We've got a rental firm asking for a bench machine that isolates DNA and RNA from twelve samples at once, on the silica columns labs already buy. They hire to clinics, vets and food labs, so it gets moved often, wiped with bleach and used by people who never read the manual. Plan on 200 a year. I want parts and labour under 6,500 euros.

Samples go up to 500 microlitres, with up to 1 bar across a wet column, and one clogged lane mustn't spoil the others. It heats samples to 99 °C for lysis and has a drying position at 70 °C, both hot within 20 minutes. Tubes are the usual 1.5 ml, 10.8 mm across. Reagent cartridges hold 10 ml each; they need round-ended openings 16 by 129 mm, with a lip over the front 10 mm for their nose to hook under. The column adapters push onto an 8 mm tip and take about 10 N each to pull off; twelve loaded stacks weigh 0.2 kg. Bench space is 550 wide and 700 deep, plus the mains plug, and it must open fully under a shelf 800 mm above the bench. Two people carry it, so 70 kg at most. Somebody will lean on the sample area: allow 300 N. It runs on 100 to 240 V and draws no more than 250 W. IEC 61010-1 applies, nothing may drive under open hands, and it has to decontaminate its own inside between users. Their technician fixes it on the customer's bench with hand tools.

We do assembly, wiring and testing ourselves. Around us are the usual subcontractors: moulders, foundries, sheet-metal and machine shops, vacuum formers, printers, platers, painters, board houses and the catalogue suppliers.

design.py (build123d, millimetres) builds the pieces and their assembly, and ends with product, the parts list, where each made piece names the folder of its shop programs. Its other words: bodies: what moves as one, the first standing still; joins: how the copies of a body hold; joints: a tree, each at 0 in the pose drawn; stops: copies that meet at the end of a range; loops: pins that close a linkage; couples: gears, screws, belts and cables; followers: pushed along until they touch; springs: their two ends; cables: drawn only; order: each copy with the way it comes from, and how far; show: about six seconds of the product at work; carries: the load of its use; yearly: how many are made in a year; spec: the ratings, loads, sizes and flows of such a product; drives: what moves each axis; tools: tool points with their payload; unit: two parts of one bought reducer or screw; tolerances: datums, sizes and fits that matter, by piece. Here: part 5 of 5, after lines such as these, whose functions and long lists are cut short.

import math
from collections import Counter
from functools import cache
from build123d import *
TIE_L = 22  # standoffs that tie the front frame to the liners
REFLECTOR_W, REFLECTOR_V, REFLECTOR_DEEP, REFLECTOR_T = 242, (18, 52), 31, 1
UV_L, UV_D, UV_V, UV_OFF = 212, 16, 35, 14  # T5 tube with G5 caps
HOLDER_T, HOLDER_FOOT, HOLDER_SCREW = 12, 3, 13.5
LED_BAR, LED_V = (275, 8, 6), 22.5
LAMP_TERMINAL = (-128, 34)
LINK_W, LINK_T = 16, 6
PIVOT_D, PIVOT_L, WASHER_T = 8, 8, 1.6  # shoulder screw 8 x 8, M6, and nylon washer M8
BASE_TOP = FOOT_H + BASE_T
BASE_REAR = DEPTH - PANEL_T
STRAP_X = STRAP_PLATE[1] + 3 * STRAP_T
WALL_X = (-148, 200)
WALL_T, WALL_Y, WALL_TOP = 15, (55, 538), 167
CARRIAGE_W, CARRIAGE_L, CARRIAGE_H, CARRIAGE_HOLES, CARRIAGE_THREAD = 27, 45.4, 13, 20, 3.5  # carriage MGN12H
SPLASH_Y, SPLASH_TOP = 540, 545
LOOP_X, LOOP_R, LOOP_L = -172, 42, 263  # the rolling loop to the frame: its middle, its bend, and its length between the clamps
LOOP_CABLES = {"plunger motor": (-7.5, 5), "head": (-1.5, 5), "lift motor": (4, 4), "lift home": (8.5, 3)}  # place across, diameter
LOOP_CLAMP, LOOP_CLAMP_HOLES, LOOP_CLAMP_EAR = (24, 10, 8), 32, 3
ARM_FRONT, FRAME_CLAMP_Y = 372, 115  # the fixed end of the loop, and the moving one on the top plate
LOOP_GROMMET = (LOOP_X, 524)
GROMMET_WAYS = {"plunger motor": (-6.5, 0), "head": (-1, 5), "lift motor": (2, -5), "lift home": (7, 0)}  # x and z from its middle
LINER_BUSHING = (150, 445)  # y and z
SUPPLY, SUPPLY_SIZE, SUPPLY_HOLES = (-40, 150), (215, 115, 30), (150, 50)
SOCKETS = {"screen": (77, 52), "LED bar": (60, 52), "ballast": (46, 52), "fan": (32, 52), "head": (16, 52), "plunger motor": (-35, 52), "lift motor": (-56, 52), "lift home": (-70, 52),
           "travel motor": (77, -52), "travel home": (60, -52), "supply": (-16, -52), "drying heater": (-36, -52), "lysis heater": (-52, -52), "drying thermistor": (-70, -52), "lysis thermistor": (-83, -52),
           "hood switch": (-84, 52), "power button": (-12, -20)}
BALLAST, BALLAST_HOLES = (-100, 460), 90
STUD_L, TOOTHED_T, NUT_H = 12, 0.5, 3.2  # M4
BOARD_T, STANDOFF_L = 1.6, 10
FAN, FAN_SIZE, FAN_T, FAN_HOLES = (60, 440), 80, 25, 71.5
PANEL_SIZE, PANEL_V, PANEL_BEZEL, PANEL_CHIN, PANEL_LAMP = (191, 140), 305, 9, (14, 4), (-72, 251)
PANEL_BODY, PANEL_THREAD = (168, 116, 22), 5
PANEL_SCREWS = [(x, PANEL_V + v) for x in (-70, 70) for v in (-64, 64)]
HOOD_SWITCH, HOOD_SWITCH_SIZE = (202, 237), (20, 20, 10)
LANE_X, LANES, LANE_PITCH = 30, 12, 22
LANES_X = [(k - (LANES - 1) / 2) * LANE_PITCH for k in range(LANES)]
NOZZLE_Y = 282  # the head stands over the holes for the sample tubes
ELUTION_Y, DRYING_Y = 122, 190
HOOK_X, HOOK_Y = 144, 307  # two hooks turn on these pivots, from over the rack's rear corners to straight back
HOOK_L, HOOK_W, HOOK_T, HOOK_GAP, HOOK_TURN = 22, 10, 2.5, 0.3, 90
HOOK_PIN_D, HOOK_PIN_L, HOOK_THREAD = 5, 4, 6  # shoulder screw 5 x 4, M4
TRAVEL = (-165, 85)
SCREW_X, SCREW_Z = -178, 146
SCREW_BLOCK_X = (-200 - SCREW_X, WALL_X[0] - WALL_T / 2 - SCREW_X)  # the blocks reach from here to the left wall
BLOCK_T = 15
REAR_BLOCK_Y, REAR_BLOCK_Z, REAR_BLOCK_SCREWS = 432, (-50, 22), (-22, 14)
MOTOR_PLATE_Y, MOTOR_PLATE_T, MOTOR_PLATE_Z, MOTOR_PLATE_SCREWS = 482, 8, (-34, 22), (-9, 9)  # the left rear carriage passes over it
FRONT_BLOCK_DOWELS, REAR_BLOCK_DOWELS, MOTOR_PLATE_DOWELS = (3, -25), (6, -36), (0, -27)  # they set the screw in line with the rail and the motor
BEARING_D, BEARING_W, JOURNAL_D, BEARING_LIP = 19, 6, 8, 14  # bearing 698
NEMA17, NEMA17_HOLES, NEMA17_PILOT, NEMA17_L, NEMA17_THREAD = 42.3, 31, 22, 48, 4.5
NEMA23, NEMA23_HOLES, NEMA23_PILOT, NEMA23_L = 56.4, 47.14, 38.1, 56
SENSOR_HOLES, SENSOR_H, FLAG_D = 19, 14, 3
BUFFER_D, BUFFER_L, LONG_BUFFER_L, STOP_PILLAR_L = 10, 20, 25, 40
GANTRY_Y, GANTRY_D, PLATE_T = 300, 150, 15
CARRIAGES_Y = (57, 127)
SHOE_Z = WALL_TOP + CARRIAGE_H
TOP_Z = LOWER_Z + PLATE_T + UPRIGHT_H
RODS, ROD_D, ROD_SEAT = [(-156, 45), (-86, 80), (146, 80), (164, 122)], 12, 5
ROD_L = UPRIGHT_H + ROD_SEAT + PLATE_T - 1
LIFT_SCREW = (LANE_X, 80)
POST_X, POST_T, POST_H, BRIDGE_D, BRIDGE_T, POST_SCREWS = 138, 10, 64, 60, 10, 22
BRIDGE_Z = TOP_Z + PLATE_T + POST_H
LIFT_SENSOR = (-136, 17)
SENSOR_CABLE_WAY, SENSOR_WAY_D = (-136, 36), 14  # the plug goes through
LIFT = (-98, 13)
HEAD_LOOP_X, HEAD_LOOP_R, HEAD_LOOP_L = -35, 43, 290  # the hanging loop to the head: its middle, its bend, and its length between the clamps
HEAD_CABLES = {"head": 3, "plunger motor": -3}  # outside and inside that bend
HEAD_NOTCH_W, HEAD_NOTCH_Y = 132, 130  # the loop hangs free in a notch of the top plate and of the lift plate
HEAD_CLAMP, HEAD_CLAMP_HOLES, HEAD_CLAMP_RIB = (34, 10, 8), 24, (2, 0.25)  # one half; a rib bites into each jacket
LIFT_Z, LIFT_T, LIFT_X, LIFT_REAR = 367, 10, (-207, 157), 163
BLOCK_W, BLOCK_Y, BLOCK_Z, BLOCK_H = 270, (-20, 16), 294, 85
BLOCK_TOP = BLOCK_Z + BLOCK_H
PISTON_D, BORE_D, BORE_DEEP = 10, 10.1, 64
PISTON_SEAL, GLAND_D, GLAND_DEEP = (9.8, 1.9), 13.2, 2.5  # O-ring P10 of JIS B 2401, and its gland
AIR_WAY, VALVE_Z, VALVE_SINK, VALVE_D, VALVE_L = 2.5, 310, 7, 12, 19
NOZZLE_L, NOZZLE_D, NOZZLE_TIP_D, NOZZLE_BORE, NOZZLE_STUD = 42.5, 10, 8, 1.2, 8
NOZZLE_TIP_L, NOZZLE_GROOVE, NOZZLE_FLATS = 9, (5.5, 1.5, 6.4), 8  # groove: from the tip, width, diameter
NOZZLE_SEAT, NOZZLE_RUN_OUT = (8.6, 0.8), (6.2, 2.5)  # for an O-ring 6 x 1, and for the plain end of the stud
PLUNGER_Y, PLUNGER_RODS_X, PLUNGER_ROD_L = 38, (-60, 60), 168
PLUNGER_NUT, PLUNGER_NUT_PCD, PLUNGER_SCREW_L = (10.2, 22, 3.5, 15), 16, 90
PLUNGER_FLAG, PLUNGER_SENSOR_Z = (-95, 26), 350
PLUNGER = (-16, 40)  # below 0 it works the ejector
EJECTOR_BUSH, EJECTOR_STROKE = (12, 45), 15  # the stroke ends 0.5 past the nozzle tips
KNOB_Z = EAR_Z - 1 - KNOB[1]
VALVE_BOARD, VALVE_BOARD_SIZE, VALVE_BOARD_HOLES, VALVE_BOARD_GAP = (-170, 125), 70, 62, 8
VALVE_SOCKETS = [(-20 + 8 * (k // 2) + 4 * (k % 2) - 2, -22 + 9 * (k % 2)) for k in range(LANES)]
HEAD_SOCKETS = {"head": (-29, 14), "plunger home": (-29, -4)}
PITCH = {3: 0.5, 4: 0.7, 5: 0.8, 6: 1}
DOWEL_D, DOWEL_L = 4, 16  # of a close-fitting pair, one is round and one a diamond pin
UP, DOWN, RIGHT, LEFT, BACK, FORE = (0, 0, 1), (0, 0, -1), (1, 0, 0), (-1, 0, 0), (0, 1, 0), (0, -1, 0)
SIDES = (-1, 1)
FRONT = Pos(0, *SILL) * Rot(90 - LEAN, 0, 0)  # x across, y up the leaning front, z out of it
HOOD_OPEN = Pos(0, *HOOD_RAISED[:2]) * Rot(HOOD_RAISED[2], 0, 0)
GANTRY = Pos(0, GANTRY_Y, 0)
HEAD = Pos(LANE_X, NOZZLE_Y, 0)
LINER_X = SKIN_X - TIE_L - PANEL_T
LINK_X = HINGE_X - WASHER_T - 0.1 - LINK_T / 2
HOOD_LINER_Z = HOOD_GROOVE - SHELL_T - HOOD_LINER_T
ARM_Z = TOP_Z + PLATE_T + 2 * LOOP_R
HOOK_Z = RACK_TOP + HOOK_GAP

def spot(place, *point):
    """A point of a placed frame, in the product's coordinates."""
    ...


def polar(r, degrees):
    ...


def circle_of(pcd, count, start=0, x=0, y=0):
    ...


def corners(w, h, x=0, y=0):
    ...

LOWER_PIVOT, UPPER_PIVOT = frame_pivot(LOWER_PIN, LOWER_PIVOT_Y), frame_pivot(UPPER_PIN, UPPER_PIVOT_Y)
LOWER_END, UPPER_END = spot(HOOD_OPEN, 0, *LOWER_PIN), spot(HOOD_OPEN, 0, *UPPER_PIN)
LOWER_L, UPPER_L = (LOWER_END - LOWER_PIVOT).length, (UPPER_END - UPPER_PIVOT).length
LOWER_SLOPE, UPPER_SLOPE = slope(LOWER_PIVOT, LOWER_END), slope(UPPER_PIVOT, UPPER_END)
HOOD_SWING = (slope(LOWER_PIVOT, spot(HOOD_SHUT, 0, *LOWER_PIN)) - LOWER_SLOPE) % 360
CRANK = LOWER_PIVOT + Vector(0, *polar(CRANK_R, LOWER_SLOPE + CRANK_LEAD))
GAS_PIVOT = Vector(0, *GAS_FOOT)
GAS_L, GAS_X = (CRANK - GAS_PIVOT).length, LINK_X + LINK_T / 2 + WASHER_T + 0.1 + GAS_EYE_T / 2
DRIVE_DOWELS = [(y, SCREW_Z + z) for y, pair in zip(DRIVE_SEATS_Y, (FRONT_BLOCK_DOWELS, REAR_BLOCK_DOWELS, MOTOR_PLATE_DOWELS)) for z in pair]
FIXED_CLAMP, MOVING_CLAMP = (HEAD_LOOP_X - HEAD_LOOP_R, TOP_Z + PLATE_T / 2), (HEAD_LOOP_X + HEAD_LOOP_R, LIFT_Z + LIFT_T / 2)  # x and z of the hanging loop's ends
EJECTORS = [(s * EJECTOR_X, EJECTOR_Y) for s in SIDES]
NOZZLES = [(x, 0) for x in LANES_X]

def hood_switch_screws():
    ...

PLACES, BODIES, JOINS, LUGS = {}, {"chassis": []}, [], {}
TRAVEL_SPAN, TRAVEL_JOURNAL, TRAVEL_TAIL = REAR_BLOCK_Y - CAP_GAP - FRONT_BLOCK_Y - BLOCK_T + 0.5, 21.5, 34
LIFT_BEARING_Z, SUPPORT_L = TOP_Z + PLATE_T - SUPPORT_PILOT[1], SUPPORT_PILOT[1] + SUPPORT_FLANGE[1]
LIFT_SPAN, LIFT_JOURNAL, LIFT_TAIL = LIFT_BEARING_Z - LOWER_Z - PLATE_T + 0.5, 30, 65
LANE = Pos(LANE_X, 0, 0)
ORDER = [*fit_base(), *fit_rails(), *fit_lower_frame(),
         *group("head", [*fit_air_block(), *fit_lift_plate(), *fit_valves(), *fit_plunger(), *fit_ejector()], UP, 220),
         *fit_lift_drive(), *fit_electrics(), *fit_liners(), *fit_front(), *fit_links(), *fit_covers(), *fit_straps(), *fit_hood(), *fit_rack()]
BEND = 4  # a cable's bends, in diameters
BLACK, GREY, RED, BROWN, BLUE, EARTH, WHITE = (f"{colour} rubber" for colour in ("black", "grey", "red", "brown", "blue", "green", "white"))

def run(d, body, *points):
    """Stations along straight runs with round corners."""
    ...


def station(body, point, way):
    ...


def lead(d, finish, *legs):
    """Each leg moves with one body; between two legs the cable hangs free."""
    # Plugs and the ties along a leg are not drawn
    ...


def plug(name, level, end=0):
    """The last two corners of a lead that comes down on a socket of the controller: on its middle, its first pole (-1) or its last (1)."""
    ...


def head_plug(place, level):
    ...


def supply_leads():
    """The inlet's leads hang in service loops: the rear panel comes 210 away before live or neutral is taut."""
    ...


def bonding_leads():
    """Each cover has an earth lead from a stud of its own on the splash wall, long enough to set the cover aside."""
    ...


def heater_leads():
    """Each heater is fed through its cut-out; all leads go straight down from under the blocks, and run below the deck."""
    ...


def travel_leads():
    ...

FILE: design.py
def loop_leads():
    """From the controller along the arm, in a rolling loop down on to the top plate, and on to the lift and the head."""
    # The loop rolls half as far as the frame travels; its legs are 129 and 2 long at the front end, and 4 and 127 at the rear
    top, (wx, wy, _) = TOP_Z + PLATE_T, spot(GANTRY, *SENSOR_CABLE_WAY, 0)
    bend_y = (ARM_FRONT + GANTRY_Y + FRAME_CLAMP_Y - LOOP_CLAMP[1] / 2 + math.pi * LOOP_R - LOOP_L) / 2
    motor_side, motor_y, motor_z = LIFT_SCREW[0] - NEMA23 / 2, GANTRY_Y + LIFT_SCREW[1], BRIDGE_Z + BRIDGE_T + 46
    sensor = spot(GANTRY, *LIFT_SENSOR, TOP_Z - SENSOR_H + 3) + Vector(4.4, 3.5, 0)

    def looped(name, finish, level, corner_y, onward):
        (across, d), (gx, gz), socket = LOOP_CABLES[name], map(sum, zip(LOOP_GROMMET, GROMMET_WAYS[name])), plug(name, level)
        x, low, high = LOOP_X + across, top + d / 2, ARM_Z + d / 2
        fixed = run(d, "chassis", *socket[::-1], (socket[0][0], level, gz), (gx, level, gz), (gx, SPLASH_Y - 15, gz), (x, SPLASH_Y - 65, high), (x, bend_y, high))
        cable = lead(d, finish, ("frame", (x, bend_y, low), (x, corner_y, low), *onward(x, corner_y, low)))
        return {**cable, "through": [*fixed, station("chassis", (x, bend_y - LOOP_R, high - LOOP_R), DOWN), *cable["through"]]}

    def to_head(name, finish, level, *onward):
        """Down through the top plate's clamp, round the hanging loop and up through the lift plate's, then at rest over that plate and under it."""
        # The loop rolls half as far as the head lifts; its legs are 150 and 5 long at the bottom of the stroke, and 94 and 61 at the top
        out, y, over = HEAD_CABLES[name], GANTRY_Y + HEAD_NOTCH_Y + HEAD_CLAMP[2], LIFT_Z + LIFT_T
        bend_z = (FIXED_CLAMP[1] + MOVING_CLAMP[1] - HEAD_CLAMP[1] + math.pi * HEAD_LOOP_R - HEAD_LOOP_L) / 2
        fixed, moving, arch = FIXED_CLAMP[0] - out, MOVING_CLAMP[0] + out, BEND * LOOP_CABLES[name][1] + out
        cable = looped(name, finish, level, 441, lambda x, corner_y, _: [(x, corner_y, 473 - out), (fixed, y, 473 - out), (fixed, y, bend_z)])
        cable["through"] += [station("frame", (HEAD_LOOP_X, y, bend_z - HEAD_LOOP_R - out), RIGHT), station("head", (moving, y, LIFT_Z), UP), station("head", (moving, y, over), UP),
                             station("head", (moving - arch, y, over + arch), LEFT), *run(LOOP_CABLES[name][1], "head", (moving - 2 * arch, y, over), (moving - 2 * arch, y, 328), *onward)]
        return cable

    return [looped("lift motor", BLACK, 577, 440, lambda x, y, z: [(-135, y, z), (-110, 422, z), (-30, 422, z), (-30, 422, motor_z), (-30, motor_y, motor_z), (motor_side, motor_y, motor_z)]),
            looped("lift home", GREY, 571, 433, lambda x, y, z: [(-127, y, z), (-127, 400, 442), (-127, wy + 24, 442), (wx, wy, 442), (wx, wy, sensor.Z), sensor]),
            to_head("head", GREY, 583, (-62, 410, 328), *head_plug(HEAD_SOCKETS["head"], 328)),
            to_head("plunger motor", BLACK, 589, (-26, NOZZLE_Y + PLUNGER_Y, 328), (LANE_X - NEMA17 / 2, NOZZLE_Y + PLUNGER_Y, 328))]


def head_leads():
    sensor = spot(HEAD, PLUNGER_FLAG[0] - 6.3, BLOCK_Y[1] + SENSOR_H - 1, PLUNGER_SENSOR_Z)
    leads = [lead(3, GREY, ("head", sensor, sensor + Vector(-13, 0, 0), (-84, 345, 338), (-111, 372, 338), *head_plug(HEAD_SOCKETS["plunger home"], 338)))]
    face, centre, d = NOZZLE_Y + BLOCK_Y[0] + VALVE_SINK - VALVE_L - 0.6, (-111, 327), 1.1
    for k in range(2 * LANES):
        lane, (sx, sy), r = LANES_X[k // 2], VALVE_SOCKETS[k // 2], 5.7 + 1.1 * k
        level, (under, end) = centre[1] - r, head_plug((sx + SIDES[k % 2], sy), 338 + k % 4 * 1.2)
        leads.append({"d": d, "finish": GREY, "through": [
            station("head", (LANE_X + lane, face, VALVE_Z - 2 * SIDES[k % 2]), LEFT), station("head", (LANE_X + lane - 18, face, level), LEFT),
            station("head", (centre[0], face, level), LEFT), station("head", (centre[0] - r - 2, face + 8, centre[1]), (0, 0.45, 1)),
            station("head", (centre[0] - 9 - 0.25 * r, face + 34, centre[1] + 0.85 * r), (0.25, 1, 0)), station("head", (centre[0] - 9 - 0.7 * r, 352, under[2]), BACK),
            *run(d, "head", (under[0], under[1] - 9, under[2]), under, end)[1:]]})
    return leads

def housing_leads():
    """Screen, hood switch, fan and lamps; they leave the chamber through the liners."""
    (by, bz), out, ballast_y = LINER_BUSHING, LINER_X + 16, SPLASH_Y + 14
    switch = [spot(FRONT, HOOD_SWITCH[0], HOOD_SWITCH[1] - 5, z) for z in (0, -16)]
    leads = [lead(5, BLACK, ("chassis", spot(FRONT, -PANEL_BODY[0] / 2, 298, -16), spot(FRONT, -105, 294, -18), (-150, 112, 440), (-185, by + 2, bz - 3), (-out, by + 2, bz - 3), (-out, 585, bz - 3), *plug("screen", 585))),
             lead(3, BLACK, ("chassis", *switch, (HOOD_SWITCH[0], 84, 484), (HOOD_SWITCH[0], 132, 484), (198, by, bz), (out, by, bz), (out, 566, bz), (190, 566, 370), (120, 566, 370), *plug("hood switch", 566))),
             lead(3, BLACK, ("chassis", *[(x, BASE_REAR - 18, z) for x, z in ((FAN[0] - FAN_SIZE / 2, FAN[1] - 25), (-130, FAN[1] - 25), (-130, 360), (-SOCKETS["fan"][0], 360))], *plug("fan", 580))),
             lead(3, BLACK, ("chassis", (BALLAST[0] + 38, ballast_y, BALLAST[1]), (-40, ballast_y, BALLAST[1]), (-40, 574, 425), *plug("ballast", 574)))]
    under, (tx, tv) = HOOD_LINER_Z - REFLECTOR_T, LAMP_TERMINAL
    hood = lambda *point: spot(HOOD_OPEN, *point)
    on_link = lambda x, along: LOWER_PIVOT + Vector(x, *polar(along, LOWER_SLOPE))
    ends = [[(-195, 571, bz + 3), (-165, ballast_y, BALLAST[1] + 6), (BALLAST[0] - 38, ballast_y, BALLAST[1] + 6)], [(-120, 578, bz + 8), *plug("LED bar", 578)]]
    for k, end in enumerate(ends):
        x, y, z = -166 + 4 * k, by - 3 + 4 * k, bz + 3 + 2 * k
        leads.append(lead(3, BLACK, ("hood", hood(tx, tv + 9, -4 + 5 * k), hood(tx, tv + 23, -4 + 5 * k), hood(-146, tv + 23, -4 + 5 * k)),
                          ("left lower link", on_link(x, LOWER_L - 30), on_link(x, 25)),
                          ("chassis", (x, 122, 392), (x, 130, 440), (-185, y, z), (-out + 2, y, z), (-out + 2, end[0][1], z), *end)))
    near, far = (s * (UV_L / 2 + HOLDER_T / 2) for s in SIDES)
    return leads + [lead(1.6, WHITE, ("hood", hood(tx + 6, tv - 3, under - 8), hood(near - HOLDER_T / 2, tv - 3, under - 8))),
                    lead(1.6, WHITE, ("hood", hood(tx + 4, tv + 9, under - 5), hood(tx + 4, 57, under - 5), hood(far - 5, 57, under - 5), hood(far - 5, UV_V + 8, under - 5))),
                    *[lead(1.6, WHITE, ("hood", hood(tx + 2 * s, tv - 6, HOOD_LINER_Z - 22), hood(tx + 2 * s, LED_V + 3, HOOD_LINER_Z - REFLECTOR_DEEP))) for s in SIDES]]


CABLES = [*supply_leads(), *bonding_leads(), *heater_leads(), *travel_leads(), *loop_leads(), *head_leads(), *housing_leads()]


# ================================================================ product
def made(material, finish, **more):
    return {"material": material, "finish": finish, **more}


def bought(name, finish, material, grams, threads=(), **more):
    return {"bought": name, "finish": finish, "material": material, "grams": grams, **({"threads": list(threads)} if threads else {}), **more}


def thread(male, d, start, end, pitch=None):
    return {"male": male, "d": d, "pitch": pitch or PITCH[d], "from": list(start), "to": list(end)}


def taps(d, points, z0, z1):
    return [thread(False, d, (x, y, z0), (x, y, z1)) for x, y in points]


def male(d, z0, z1, pitch=None):
    return [thread(True, d, (0, 0, z0), (0, 0, z1), pitch)]


def rod_taps(length):
    return taps(5, [(0, 0)], 0, 18) + taps(5, [(0, 0)], length, length - 18)


ALUMINIUM, STAINLESS, TURNING_STAINLESS, SHEET_STEEL = "aluminium 6061-T6", "stainless steel 304", "stainless steel 303", "steel DC01"
SLATE, IVORY, CREAM = "#3f565e paint", "#dfe9e4 paint", "#c9cfb4 paint"
MADE = {
    **{name: made(ALUMINIUM, "aluminium") for name in (
        "Base plate", "Rail wall", "Front bearing block", "Rear bearing block", "Motor plate", "Nut bracket", "Level shelf", "Shoe", "Deck", "Heat block", "Rack rest", "Rack post", "Rack",
        "Lower plate", "Upright", "Top plate", "Bridge post", "Bridge", "Cylinder block", "Seal cap", "Lift plate", "Piston plate", "Drop block", "Ear", "Carrier", "Guide bar", "Stripper plate",
        "Hinge block", "Gas spring post", "Strap plate")},
    **{name: made(STAINLESS, "stainless steel") for name in ("Rack hook", "Rack strip", "Head cover", "Reflector", "Bearing cap")},
    **{name: made(STAINLESS, "blackened steel") for name in ("Liner", "Splash wall", "Hatch cover", "Loop arm")},
    **{name: made(TURNING_STAINLESS, "stainless steel") for name in ("Piston", "Ejector rod", "Bearing spacer")},
    **{name: made(SHEET_STEEL, IVORY) for name in ("Front frame", "Left cover", "Right cover", "Roof", "Rear panel")},
    "Apron": made(SHEET_STEEL, "zinc steel"),
    "Screen bracket": made(SHEET_STEEL, "#8d9678 paint"),
    "Nozzle": made(TURNING_STAINLESS, "stainless steel", threads=male(6, 1.5, NOZZLE_STUD)),
    "Heat spacer": made("phenolic laminate", "brown plastic"),
    "Drip tray": made("PP", "black plastic"),
    "Bay seal": made("foam", "black rubber"),
    "Ejector bush": made("phosphor bronze", "bronze"),
    "Ejector spring": made(STAINLESS, "blackened steel"),
    "Lower link": made("mild steel S235", "blackened steel"),
    "Upper link": made("mild steel S235", "blackened steel"),
    "Hood bracket": made(ALUMINIUM, "black aluminium"),
    "Hood": made("ABS", SLATE),
    "Fascia": made("ABS", SLATE),
    "Fascia boss": made("ABS", "grey plastic"),
    "Edge strip": made("ABS", "#c9cfb4 plastic"),
    "Hood pad": made("ABS", "#c9cfb4 plastic"),
    "Hood liner": made("aluminium 5052-H32", CREAM),
    "Window": made("acrylic", "clear"),
    "Controller board": made("FR4", "green"),
    "Valve board": made("FR4", "green"),
    "Magnet holder": made("ABS", "grey plastic"),
}
MADE["Cylinder block"]["threads"] = taps(6, NOZZLES, NOZZLE_RUN_OUT[1], NOZZLE_STUD + 1.5)

TRAVEL_SCREW, LEAD_SCREW = "lead screw Tr12x2 with bronze flange nut 24 x 40, ends machined", "lead screw Tr12x2 with bronze flange nut, ends machined"
TRAVEL_MOTOR, LIFT_MOTOR = "NEMA 17 stepper motor 0.5 N m 1.5 A", "NEMA 23 stepper motor 1.2 N m 2.8 A"
PLUNGER_MOTOR = "NEMA 17 linear stepper actuator 0.5 N m 1.5 A, thrust bearings for 450 N, with lead screw Tr8x2 and nut"
SUPPORT_UNIT = "screw support unit FK08 with paired angular-contact bearings, 1 kN thrust"
RAIL_UNIT, GAS_SPRING, PANEL_UNIT = "profile rail MGN12 with two carriages", "damped gas spring 6/15, stroke 60, 50 N, eye ends", "7 inch touch panel 24 V 6 W RS-232"
BUTTON_UNIT = "latching push button 30 mm, 24 V 16 A, lit ring"
NEMA17_TAPS = taps(3, corners(NEMA17_HOLES, NEMA17_HOLES), 0, -NEMA17_THREAD)
BOUGHT = {
    "Foot": bought("rubber foot 30 x 17, stud M6", "black rubber", "rubber", 20, male(6, 0, -8)),
    "Carrying strap": bought("coated webbing strap 50 x 3 with sewn hand loop and two eyelets, 100 kg", "black rubber", "rubber PU", 80),
    "Buffer": bought("polyurethane buffer 10 x 20, 90 Shore A, stud M4", "black rubber", "rubber PU", 3, male(4, 0, -8)),
    "Long buffer": bought("polyurethane buffer 10 x 25, 90 Shore A, stud M4", "black rubber", "rubber PU", 3, male(4, 0, -8)),
    "Stop pillar": bought("hexagon pillar M4 x 40, male and female", "blackened steel", "steel", 17, male(4, 0, -8) + taps(4, [(0, 0)], STOP_PILLAR_L, STOP_PILLAR_L - 10)),
    "Stop washer": bought("large washer ISO 7093 M5", "stainless steel", "stainless steel", 1.5),
    "Toothed washer": bought("toothed lock washer DIN 6797 M4", "stainless steel", "stainless steel", 0.2),
    "Earth lug": bought("crimp ring terminal M4 for 1.5 mm2", "zinc steel", "copper", 1),
    "Hood bumper": bought("rubber buffer 10 x 15, stud M4", "black rubber", "rubber", 2, male(4, 0, -4)),
    "Spirit level": bought("round spirit level 39 mm, self-adhesive", "chrome", "aluminium", 14),
    "Travel screw": bought(TRAVEL_SCREW, "steel", "steel", 270, male(8, 2 * BEARING_W + 1, TRAVEL_JOURNAL, 1)),
    "Travel nut": bought(TRAVEL_SCREW, "bronze", "bronze", 180),
    "Lift screw": bought(LEAD_SCREW, "steel", "steel", 190, male(8, SUPPORT_L - 1, LIFT_JOURNAL, 1)),
    "Support unit housing": bought(SUPPORT_UNIT, "blackened steel", "steel", 120),
    "Support unit rings": bought(SUPPORT_UNIT, "steel", "steel", 20),
    "Lift nut": bought(LEAD_SCREW, "bronze", "bronze", 110),
    "Travel coupling": bought("clamp coupling 20 x 25, bores 6 and 5", "aluminium", "aluminium", 17),
    "Lift coupling": bought("clamp coupling 20 x 25, bores 6 and 6.35", "aluminium", "aluminium", 17),
    "Travel motor stator": bought(TRAVEL_MOTOR, "black paint", "steel", 280, NEMA17_TAPS),
    "Travel motor rotor": bought(TRAVEL_MOTOR, "steel", "steel", 90),
    "Lift motor stator": bought(LIFT_MOTOR, "black paint", "steel", 500),
    "Lift motor rotor": bought(LIFT_MOTOR, "steel", "steel", 200),
    "Plunger motor stator": bought(PLUNGER_MOTOR, "black paint", "steel", 280, NEMA17_TAPS),
    "Plunger motor rotor": bought(PLUNGER_MOTOR, "steel", "steel", 130),
    "Plunger nut": bought(PLUNGER_MOTOR, "brass", "brass", 13, taps(3, circle_of(PLUNGER_NUT_PCD, 4), 0, PLUNGER_NUT[2])),
    "Rail": bought(RAIL_UNIT, "steel", "steel", 290),
    "Carriage": bought(RAIL_UNIT, "steel", "steel", 54, taps(3, corners(CARRIAGE_HOLES, CARRIAGE_HOLES), CARRIAGE_H, CARRIAGE_H - CARRIAGE_THREAD)),
    "Guide rod": bought(f"hardened guide rod 12 x {ROD_L}, ends tapped M5", "chrome", "steel", 195, rod_taps(ROD_L)),
    "Plunger rod": bought(f"hardened guide rod 12 x {PLUNGER_ROD_L}, ends tapped M5", "chrome", "steel", 144, rod_taps(PLUNGER_ROD_L)),
    "Rod support": bought("flanged shaft clamp SHF12", "aluminium", "aluminium", 27),
    "Ball bushing": bought("triple-length flanged linear ball bushing 12 x 26 x 84 with pilot", "steel", "steel", 250),
    "Short ball bushing": bought("flanged linear ball bushing LMH12UU", "steel", "steel", 68),
    "Stop spacer": bought("round spacer 4.3 x 7 x 3", "stainless steel", "stainless steel", 0.6),
    "Diamond pin": bought("diamond locating pin 4 x 16", "steel", "steel", 1.3),
    "Thumb screw": bought("knurled thumb screw DIN 653 M4 x 10", "stainless steel", "stainless steel", 6, male(4, 0, -10)),
    "Stop sleeve": bought("polyurethane sleeve 6 x 10 x 7, 90 Shore A", "black rubber", "rubber PU", 0.4),
    "Seam strip": bought("self-adhesive rubber T-strip 9 mm", "#dfe9e4 rubber", "rubber EPDM", 5),
    "Screen brush": bought("self-adhesive black pile strip 5 x 8", "black felt", "felt", 4),
    "Rim brush": bought("self-adhesive black pile strip 5 x 6", "black felt", "felt", 8),
    "Post seal": bought("self-adhesive foam pad 10 x 8 x 2", "black rubber", "foam", 0.1),
    "Sill brush": bought("self-adhesive grey pile strip 5 x 3", "grey felt", "felt", 2),
    **{f"{side} corner brush": bought("self-adhesive grey pile strip 5 x 20, mitred and trimmed", "grey felt", "felt", 0.6) for side in ("Left", "Right")},
    "Home switch": bought("slotted optical home switch 5 V", "black plastic", "PBT", 3),
    "Strip heater": bought("aluminium-clad strip heater 24 V 60 W", "aluminium", "aluminium", 40),
    "Hot-surface sign": bought("hot-surface sign 11 x 20, self-adhesive aluminium, good for 150 C", "#f2c100 paint", "aluminium", 0.2),
    "Thermal cut-out": bought("thermal cut-out 120 C 10 A, stud M4", "black plastic", "bakelite", 7, male(4, 0, -5)),
    "Thermistor": bought("NTC thermistor 100k, stud M3", "brass", "brass", 2, male(3, 0, -5)),
    "Bleed valve": bought("solenoid valve 2/2 normally closed 24 V 0.6 W, nose M5", "steel", "stainless steel", 11, male(5, 0, -5)),
    "Piston seal": {"bought": "ORING {}x{}".format(*PISTON_SEAL), "material": "rubber FKM"},
    "Nozzle seat seal": {"bought": "ORING 6x1", "material": "rubber FKM"},
    "Valve seal": {"bought": "ORING 5x1", "material": "rubber FKM"},
    "Nozzle tip seal": {"bought": f"ORING {NOZZLE_GROOVE[2]}x1", "material": "rubber FKM"},
    "Board pillar": bought("hexagon pillar M3 x 8, male and female", "brass", "brass", 1, male(3, 0, -6) + taps(3, [(0, 0)], VALVE_BOARD_GAP, VALVE_BOARD_GAP - 6)),
    "Cable bushing": bought("push-in cable bushing 22 mm", "black plastic", "PA6", 2),
    "Loop grommet": bought("slit strain-relief grommet 22 mm for four cables", "black rubber", "rubber", 3),
    "Head clamp half": bought("half of a ribbed strain-relief clamp for two 5 mm cables", "black plastic", "PA6", 2.5),
    "Loop clamp": bought("strain-relief saddle clamp for four cables", "black plastic", "PA6", 3),
    "Power supply": bought("enclosed power supply 100-240 V to 24 V 350 W", "aluminium", "aluminium", 760, taps(4, corners(*SUPPLY_HOLES), 0, 6)),
    "Lamp ballast": bought("lamp ballast 24 V 6 W", "white plastic", "PC", 45),
    "Shoulder screw with thread lock": bought("low-head shoulder screw 8 x 8, M6", "blackened steel", "steel", 7, male(6, -PIVOT_L, -PIVOT_L - LINK_T)),
    "Hook screw with thread lock": bought("low-head shoulder screw 5 x 4, M4", "stainless steel", "stainless steel", 2.5, male(4, -HOOK_PIN_L, -HOOK_PIN_L - HOOK_THREAD)),
    "Gas spring cylinder": bought(GAS_SPRING, "black paint", "steel", 70),
    "Gas spring rod": bought(GAS_SPRING, "blackened steel", "steel", 25),
    "Touch panel": bought(PANEL_UNIT, "#39423a plastic", "ABS", 520, taps(3, [(x, v - PANEL_V) for x, v in PANEL_SCREWS], 0, PANEL_THREAD)),
    "Touch panel glass": bought(PANEL_UNIT, "white plastic", "glass", 50),
    "Touch panel lamp": bought(PANEL_UNIT, "#b5e61d plastic", "PC", 0.004),
    "Hood magnet": bought("coded magnet 10 x 3 for the hood switch", "steel", "steel", 2),
    "Hood switch": bought("coded magnetic safety switch with two contacts, 24 V 0.5 A, assured on within 5 mm", "#b8322a plastic", "ABS", 8, taps(3, [(x - HOOD_SWITCH[0], v - HOOD_SWITCH[1]) for x, v in hood_switch_screws()], 0, 7.5)),
    "Power button": bought(BUTTON_UNIT, "aluminium", "stainless steel", 45, male(30, 0, -24, 1)),
    "Power button key": bought(BUTTON_UNIT, "#9fd4f5 plastic", "PC", 4),
    "Power button nut": bought("panel nut M30x1", "steel", "brass", 9, [thread(False, 30, (0, 0, 0), (0, 0, 4), 1)]),
    "Fan": bought("fan 80 x 25, 24 V 2 W", "black plastic", "PBT", 80),
    "Mains inlet": bought("IEC C14 inlet with filter, switch and 5 A fuse", "black plastic", "PA6", 70),
    "Lamp holder": bought("lamp holder G5 with spring clip", "white plastic", "PC", 4),
    "UV tube": bought("germicidal UV lamp T5 6 W", "white plastic", "glass", 22),
    "LED bar": bought("white LED bar 24 V 4 W, self-adhesive", "aluminium", "aluminium", 25),
    "Lamp terminal": bought("four-pole lamp connector, stud M3", "#c9cfb4 plastic", "PA6", 5, male(3, 0, -4)),
    **{name: {"bought": standard} for name, standard in {
        "Bearing outer ring": "BEARING 698", "Bearing inner ring": "BEARING 698", "Bearing nut with thread lock": "ISO4035 M8x1", "Piston clip": "DIN6799 4", "Pivot washer": "NYLON M8",
        "Clinch nut M4": "CLINCH M4", "Tie standoff": f"STANDOFF M4x{TIE_L}", "Dowel": f"ISO2338 {DOWEL_D}x{DOWEL_L}",
        "Earth nut": "ISO4032 M4", "Fan nut": "ISO4032 M4", "Wave washer": "DIN137 M5",
        "Flag pin 3x20": "ISO2338 3x20", "Flag pin 3x30": "ISO2338 3x30", "Flag pin 3x60": "ISO2338 3x60", "Stop pin": "ISO2338 6x20", "Boss insert": "INSERT M4x8"}.items()},
    # These clinch into the stainless splash wall and loop arm, so they are of the hardened kind that is sold for stainless sheet
    **{name: {"bought": standard, "finish": "stainless steel", "material": "hardened stainless steel"} for name, standard in {
        "Clinch nut M3": "CLINCH M3", "Standoff": f"STANDOFF M3x{STANDOFF_L}", "Earth stud": f"STUD M4x{STUD_L}"}.items()},
    **{name: {"bought": f"{standard} {name.split()[-1]}", "finish": "stainless steel", "material": "stainless steel"} for name in PLACES
       for kind, standard in (("Cap screw", "ISO4762"), ("Button screw", "ISO7380"), ("Countersunk screw", "ISO10642")) if name.startswith(kind)},
}


def hinge(name, on, moves, at, axis=RIGHT, **more):
    return {"name": name, "type": "hinge", "on": on, "moves": moves, "at": list(at), "axis": list(axis), **more}


def slide(name, on, moves, at, axis, **more):
    return {"name": name, "type": "slide", "on": on, "moves": moves, "at": list(at), "axis": list(axis), **more}


def beside(s, x, point):
    return [s * x, point.Y, point.Z]


def hood_linkage():
    """The right lower link leads; the other links and the gas springs close loops."""
    joints = [hinge("hood", "chassis", "right lower link", beside(1, LINK_X, LOWER_PIVOT), range=[0, HOOD_SWING], holds_by=["Gas spring cylinder-2", "Gas spring rod-2"]),
              hinge("hood tilt", "right lower link", "hood", beside(1, LINK_X, LOWER_END)),
              hinge("left lower link", "chassis", "left lower link", beside(-1, LINK_X, LOWER_PIVOT))]
    loops = [{"between": ["left lower link", "hood"], "at": beside(-1, LINK_X, LOWER_END), "axis": RIGHT}]
    for s, side in zip(SIDES, ("left", "right")):
        joints += [hinge(f"{side} upper link", "chassis", f"{side} upper link", beside(s, LINK_X, UPPER_PIVOT)),
                   hinge(f"{side} gas foot", "chassis", f"{side} gas rod", beside(s, GAS_X, GAS_PIVOT)),
                   slide(f"{side} gas rod", f"{side} gas rod", f"{side} gas cylinder", beside(s, GAS_X, CRANK), (CRANK - GAS_PIVOT).normalized(), range=[-56, 4])]
        loops += [{"between": [f"{side} upper link", "hood"], "at": beside(s, LINK_X, UPPER_END), "axis": RIGHT},
                  {"between": [f"{side} gas cylinder", f"{side} lower link"], "at": beside(s, GAS_X, CRANK), "axis": RIGHT}]
    return joints, loops


def drive_tolerances():
    """The pins that set the travel screw are placed from the rail's seat in the wall, and from the bore in each block."""
    pin_holes = lambda points, zone: [{"at": list(p), "size": "H7", "position": zone} for p in points]
    seat, face = WALL_TOP - BASE_TOP, SCREW_BLOCK_X[1]
    sheets = {"Rail wall": {"datums": [[0, GANTRY_Y, seat], [-WALL_T / 2, GANTRY_Y, seat - 20]], "features": pin_holes([(-WALL_T / 4, y, z - BASE_TOP) for y, z in DRIVE_DOWELS], 0.05)}}
    for name, t, bore_y, dowels in (("Front bearing block", BLOCK_T, BLOCK_T - 4, FRONT_BLOCK_DOWELS), ("Rear bearing block", BLOCK_T, 4, REAR_BLOCK_DOWELS), ("Motor plate", MOTOR_PLATE_T, 4, MOTOR_PLATE_DOWELS)):
        sheets[name] = {"datums": [[face, 1, -12]], "features": pin_holes([(0, bore_y, 0), *[(face - DOWEL_L / 4, t / 2, z) for z in dowels]], 0.04)}
    return {name: {"general": "ISO 2768-mK", **sheet} for name, sheet in sheets.items()}


HOOD_JOINTS, HOOD_LOOPS = hood_linkage()
HOOKS = list(enumerate(zip(SIDES, ("left hook", "right hook")), 1))
NOZZLE_TIP = spot(HEAD, LANES_X[LANES // 2], 0, BLOCK_Z - NOZZLE_L)

product = {
    "name": "Twelve-lane nucleic acid extraction robot",
    "yearly": 200,
    "pieces": {**{name: {"folder": name.lower().replace(" ", "_"), **how} for name, how in MADE.items()}, **BOUGHT},
    "bodies": BODIES,
    "joins": JOINS,
    "joints": [
        slide("travel", "chassis", "frame", (WALL_X[0], GANTRY_Y + CARRIAGES_Y[0], SHOE_Z), BACK, range=TRAVEL),
        hinge("travel rotor", "chassis", "travel rotor", (SCREW_X, REAR_BLOCK_Y, SCREW_Z), BACK),
        slide("lift", "frame", "head", spot(GANTRY, *RODS[1], LIFT_Z), UP, range=LIFT),
        hinge("lift rotor", "frame", "lift rotor", spot(GANTRY, *LIFT_SCREW, LIFT_BEARING_Z), UP),
        slide("plunger", "head", "plunger", spot(HEAD, PLUNGER_RODS_X[0], PLUNGER_Y, LIFT_Z), UP, range=PLUNGER),
        hinge("plunger rotor", "head", "plunger rotor", spot(HEAD, 0, PLUNGER_Y, LIFT_Z), UP),
        slide("ejector", "head", "ejector", spot(HEAD, *EJECTORS[0], BLOCK_Z), UP, range=[-EJECTOR_STROKE, 0]),
        *[hinge(name, "chassis", name, spot(LANE, s * HOOK_X, HOOK_Y, HOOK_Z), (0, 0, -s), range=[0, HOOK_TURN], holds_by=[f"Wave washer-{k}", f"Rack hook-{k}"]) for k, (s, name) in HOOKS],
        *HOOD_JOINTS],
    "loops": HOOD_LOOPS,
    "stops": [{"joint": "hood", "at": 0, "between": ["Upper link-2", "Stop sleeve-2"]}, {"joint": "hood", "at": HOOD_SWING, "between": ["Hood bumper-2", "Front frame-1"]},
              {"joint": "ejector", "at": 0, "between": ["Stripper plate-1", "Ejector bush-1"]},
              *[{"joint": name, "at": end, "between": [f"Rack hook-{k}", f"Rack rest-{k}"]} for k, (_, name) in HOOKS for end in (0, HOOK_TURN)]],
    "couples": [{"follows": "travel rotor", "drive": "travel", "ratio": -360 / 2, "between": ["Travel screw-1", "Travel nut-1"], "unit": True},
                {"follows": "lift rotor", "drive": "lift", "ratio": -360 / 2, "between": ["Lift screw-1", "Lift nut-1"], "unit": True},
                {"follows": "plunger rotor", "drive": "plunger", "ratio": -360 / 2, "between": ["Plunger motor rotor-1", "Plunger nut-1"], "unit": True}],
    "followers": [{"joint": "ejector", "between": ["Ejector rod-1", "Ear-1"], "toward": 1}],
    "springs": [{"copy": f"Ejector spring-{k + 1}", "from": ["head", spot(HEAD, *p, BLOCK_Z)], "to": ["ejector", spot(HEAD, *p, KNOB_Z)]} for k, p in enumerate(EJECTORS)],
    # Peak force = 2 pi x torque at speed x efficiency / lead: 0.25 N m x 0.3 on 2 mm, 0.6 N m x 0.3 on 2 mm, 0.38 N m x 0.36 on 2 mm; rated is about 70% of it.
    # Ejecting asks 235 N of the plunger: 120 N at twelve tip seals, 34 N in the bushes, 41 N of the springs and 40 N of the piston seals.
    # Tilting moment on each long bushing at peak force: 18 N m on the lift (98 mm overhang, three bushings), 17 N m on the plunger (80 mm, two).
    "drives": [{"joint": "travel", "by": ["Travel motor stator-1", "Travel motor rotor-1"], "rated": 160, "peak": 230, "speed": 20},
               {"joint": "lift", "by": ["Lift motor stator-1", "Lift motor rotor-1"], "rated": 400, "peak": 560, "speed": 20},
               {"joint": "plunger", "by": ["Plunger motor stator-1", "Plunger motor rotor-1"], "rated": 300, "peak": 420, "speed": 10}],
    "tools": [{"on": f"Nozzle-{LANES // 2 + 1}", "at": NOZZLE_TIP, "payload_kg": 0.2}],
    # Mains, 100 to 240 V, 5 A fuse: inlet -> supply. The inlet's earth goes first on a stud of the splash wall, under a nut of its own (IEC 61010-1, 6.5.2.3), the supply's under a second;
    #   the side covers, the roof and the rear panel each have a lead from another stud on that wall. Liners, base and front frame are bonded by their screws.
    # 24 V, 14.6 A from the supply: to the controller's 10 A fuse, then through the power button, whose ring returns through a resistor. Each branch has a fuse of its own:
    #   two heaters, each in series with its cut-out (2.5 A, switched by Q1 and Q2; 4 A fuses); the screen (0.25 A), the valve board (0.3 A; twelve valves on two shift registers),
    #   and fan, LED bar and relay coils (0.3 A), 1 A fuses.
    # 24 V behind relays K1 and K2 in series, each fed by one contact of the hood switch; the processor reads both contacts and both relays, and won't start if they differ:
    #   three DRV8452 drivers, good for 4 A (travel and plunger 2.1 A peak, lift 3 A peak; 4 A fuse), and the UV ballast (0.3 A; 1 A fuse).
    #   A clamp diode on the drivers' rail takes what a motor generates as it runs down after the relays open.
    # 5 V, 0.5 A from the controller's converter: logic, two home switches and two thermistors; the valve board makes its own, and brings in the plunger's switch.
    # To the head, in two cables rated for flexing at 7.5 diameters: the plunger's four phases in a screened one, its screen grounded at the controller;
    #   24 V, the valves' bus (100 kHz) and the home flag in the other. Each line of the bus ends in 1k, 1 nF and a Schmitt buffer, each home flag in 10 nF.
    # Each lead has a plug of its own series or number of poles at the controller: the supply fits no heater's socket, the ballast none that is live with the hood open,
    #   and neither heaters, thermistors nor motors can be crossed.
    "cables": CABLES,
    "order": ORDER,
    "show": [{"move": {"lift": -90}, "seconds": 1}, {"move": {"plunger": 38}, "seconds": 0.8}, {"move": {"lift": 0}, "seconds": 0.8},
             {"move": {"travel": ELUTION_Y - NOZZLE_Y}, "seconds": 1.2}, {"move": {"lift": -85}, "seconds": 0.8}, {"move": {"plunger": 0}, "seconds": 0.7},
             {"move": {"lift": -70}, "seconds": 0.3}, {"move": {"plunger": PLUNGER[0]}, "seconds": 0.5}, {"move": {"plunger": 0, "lift": 0}, "seconds": 0.8}, {"move": {"travel": 0}, "seconds": 0.9},
             {"move": {"hood": HOOD_SWING}, "seconds": 1.2}],
    "tolerances": drive_tolerances(),
    "carries": [{"on": ["Rack-1"], "newtons": 300}],
    "spec": {"size": [2 * STRAP_X, None, None], "grams": 55000, "volts": 230, "watts": 250, "hot": {"Strip heater-1": 70, "Strip heater-2": 99},
             "flows": [{"of": "air", "bar": 1, "in": spot(HEAD, LANES_X[LANES // 2], 0, BLOCK_TOP - BORE_DEEP + 1), "out": NOZZLE_TIP + Vector(0, 0, 1), "bore": 1}]},
}
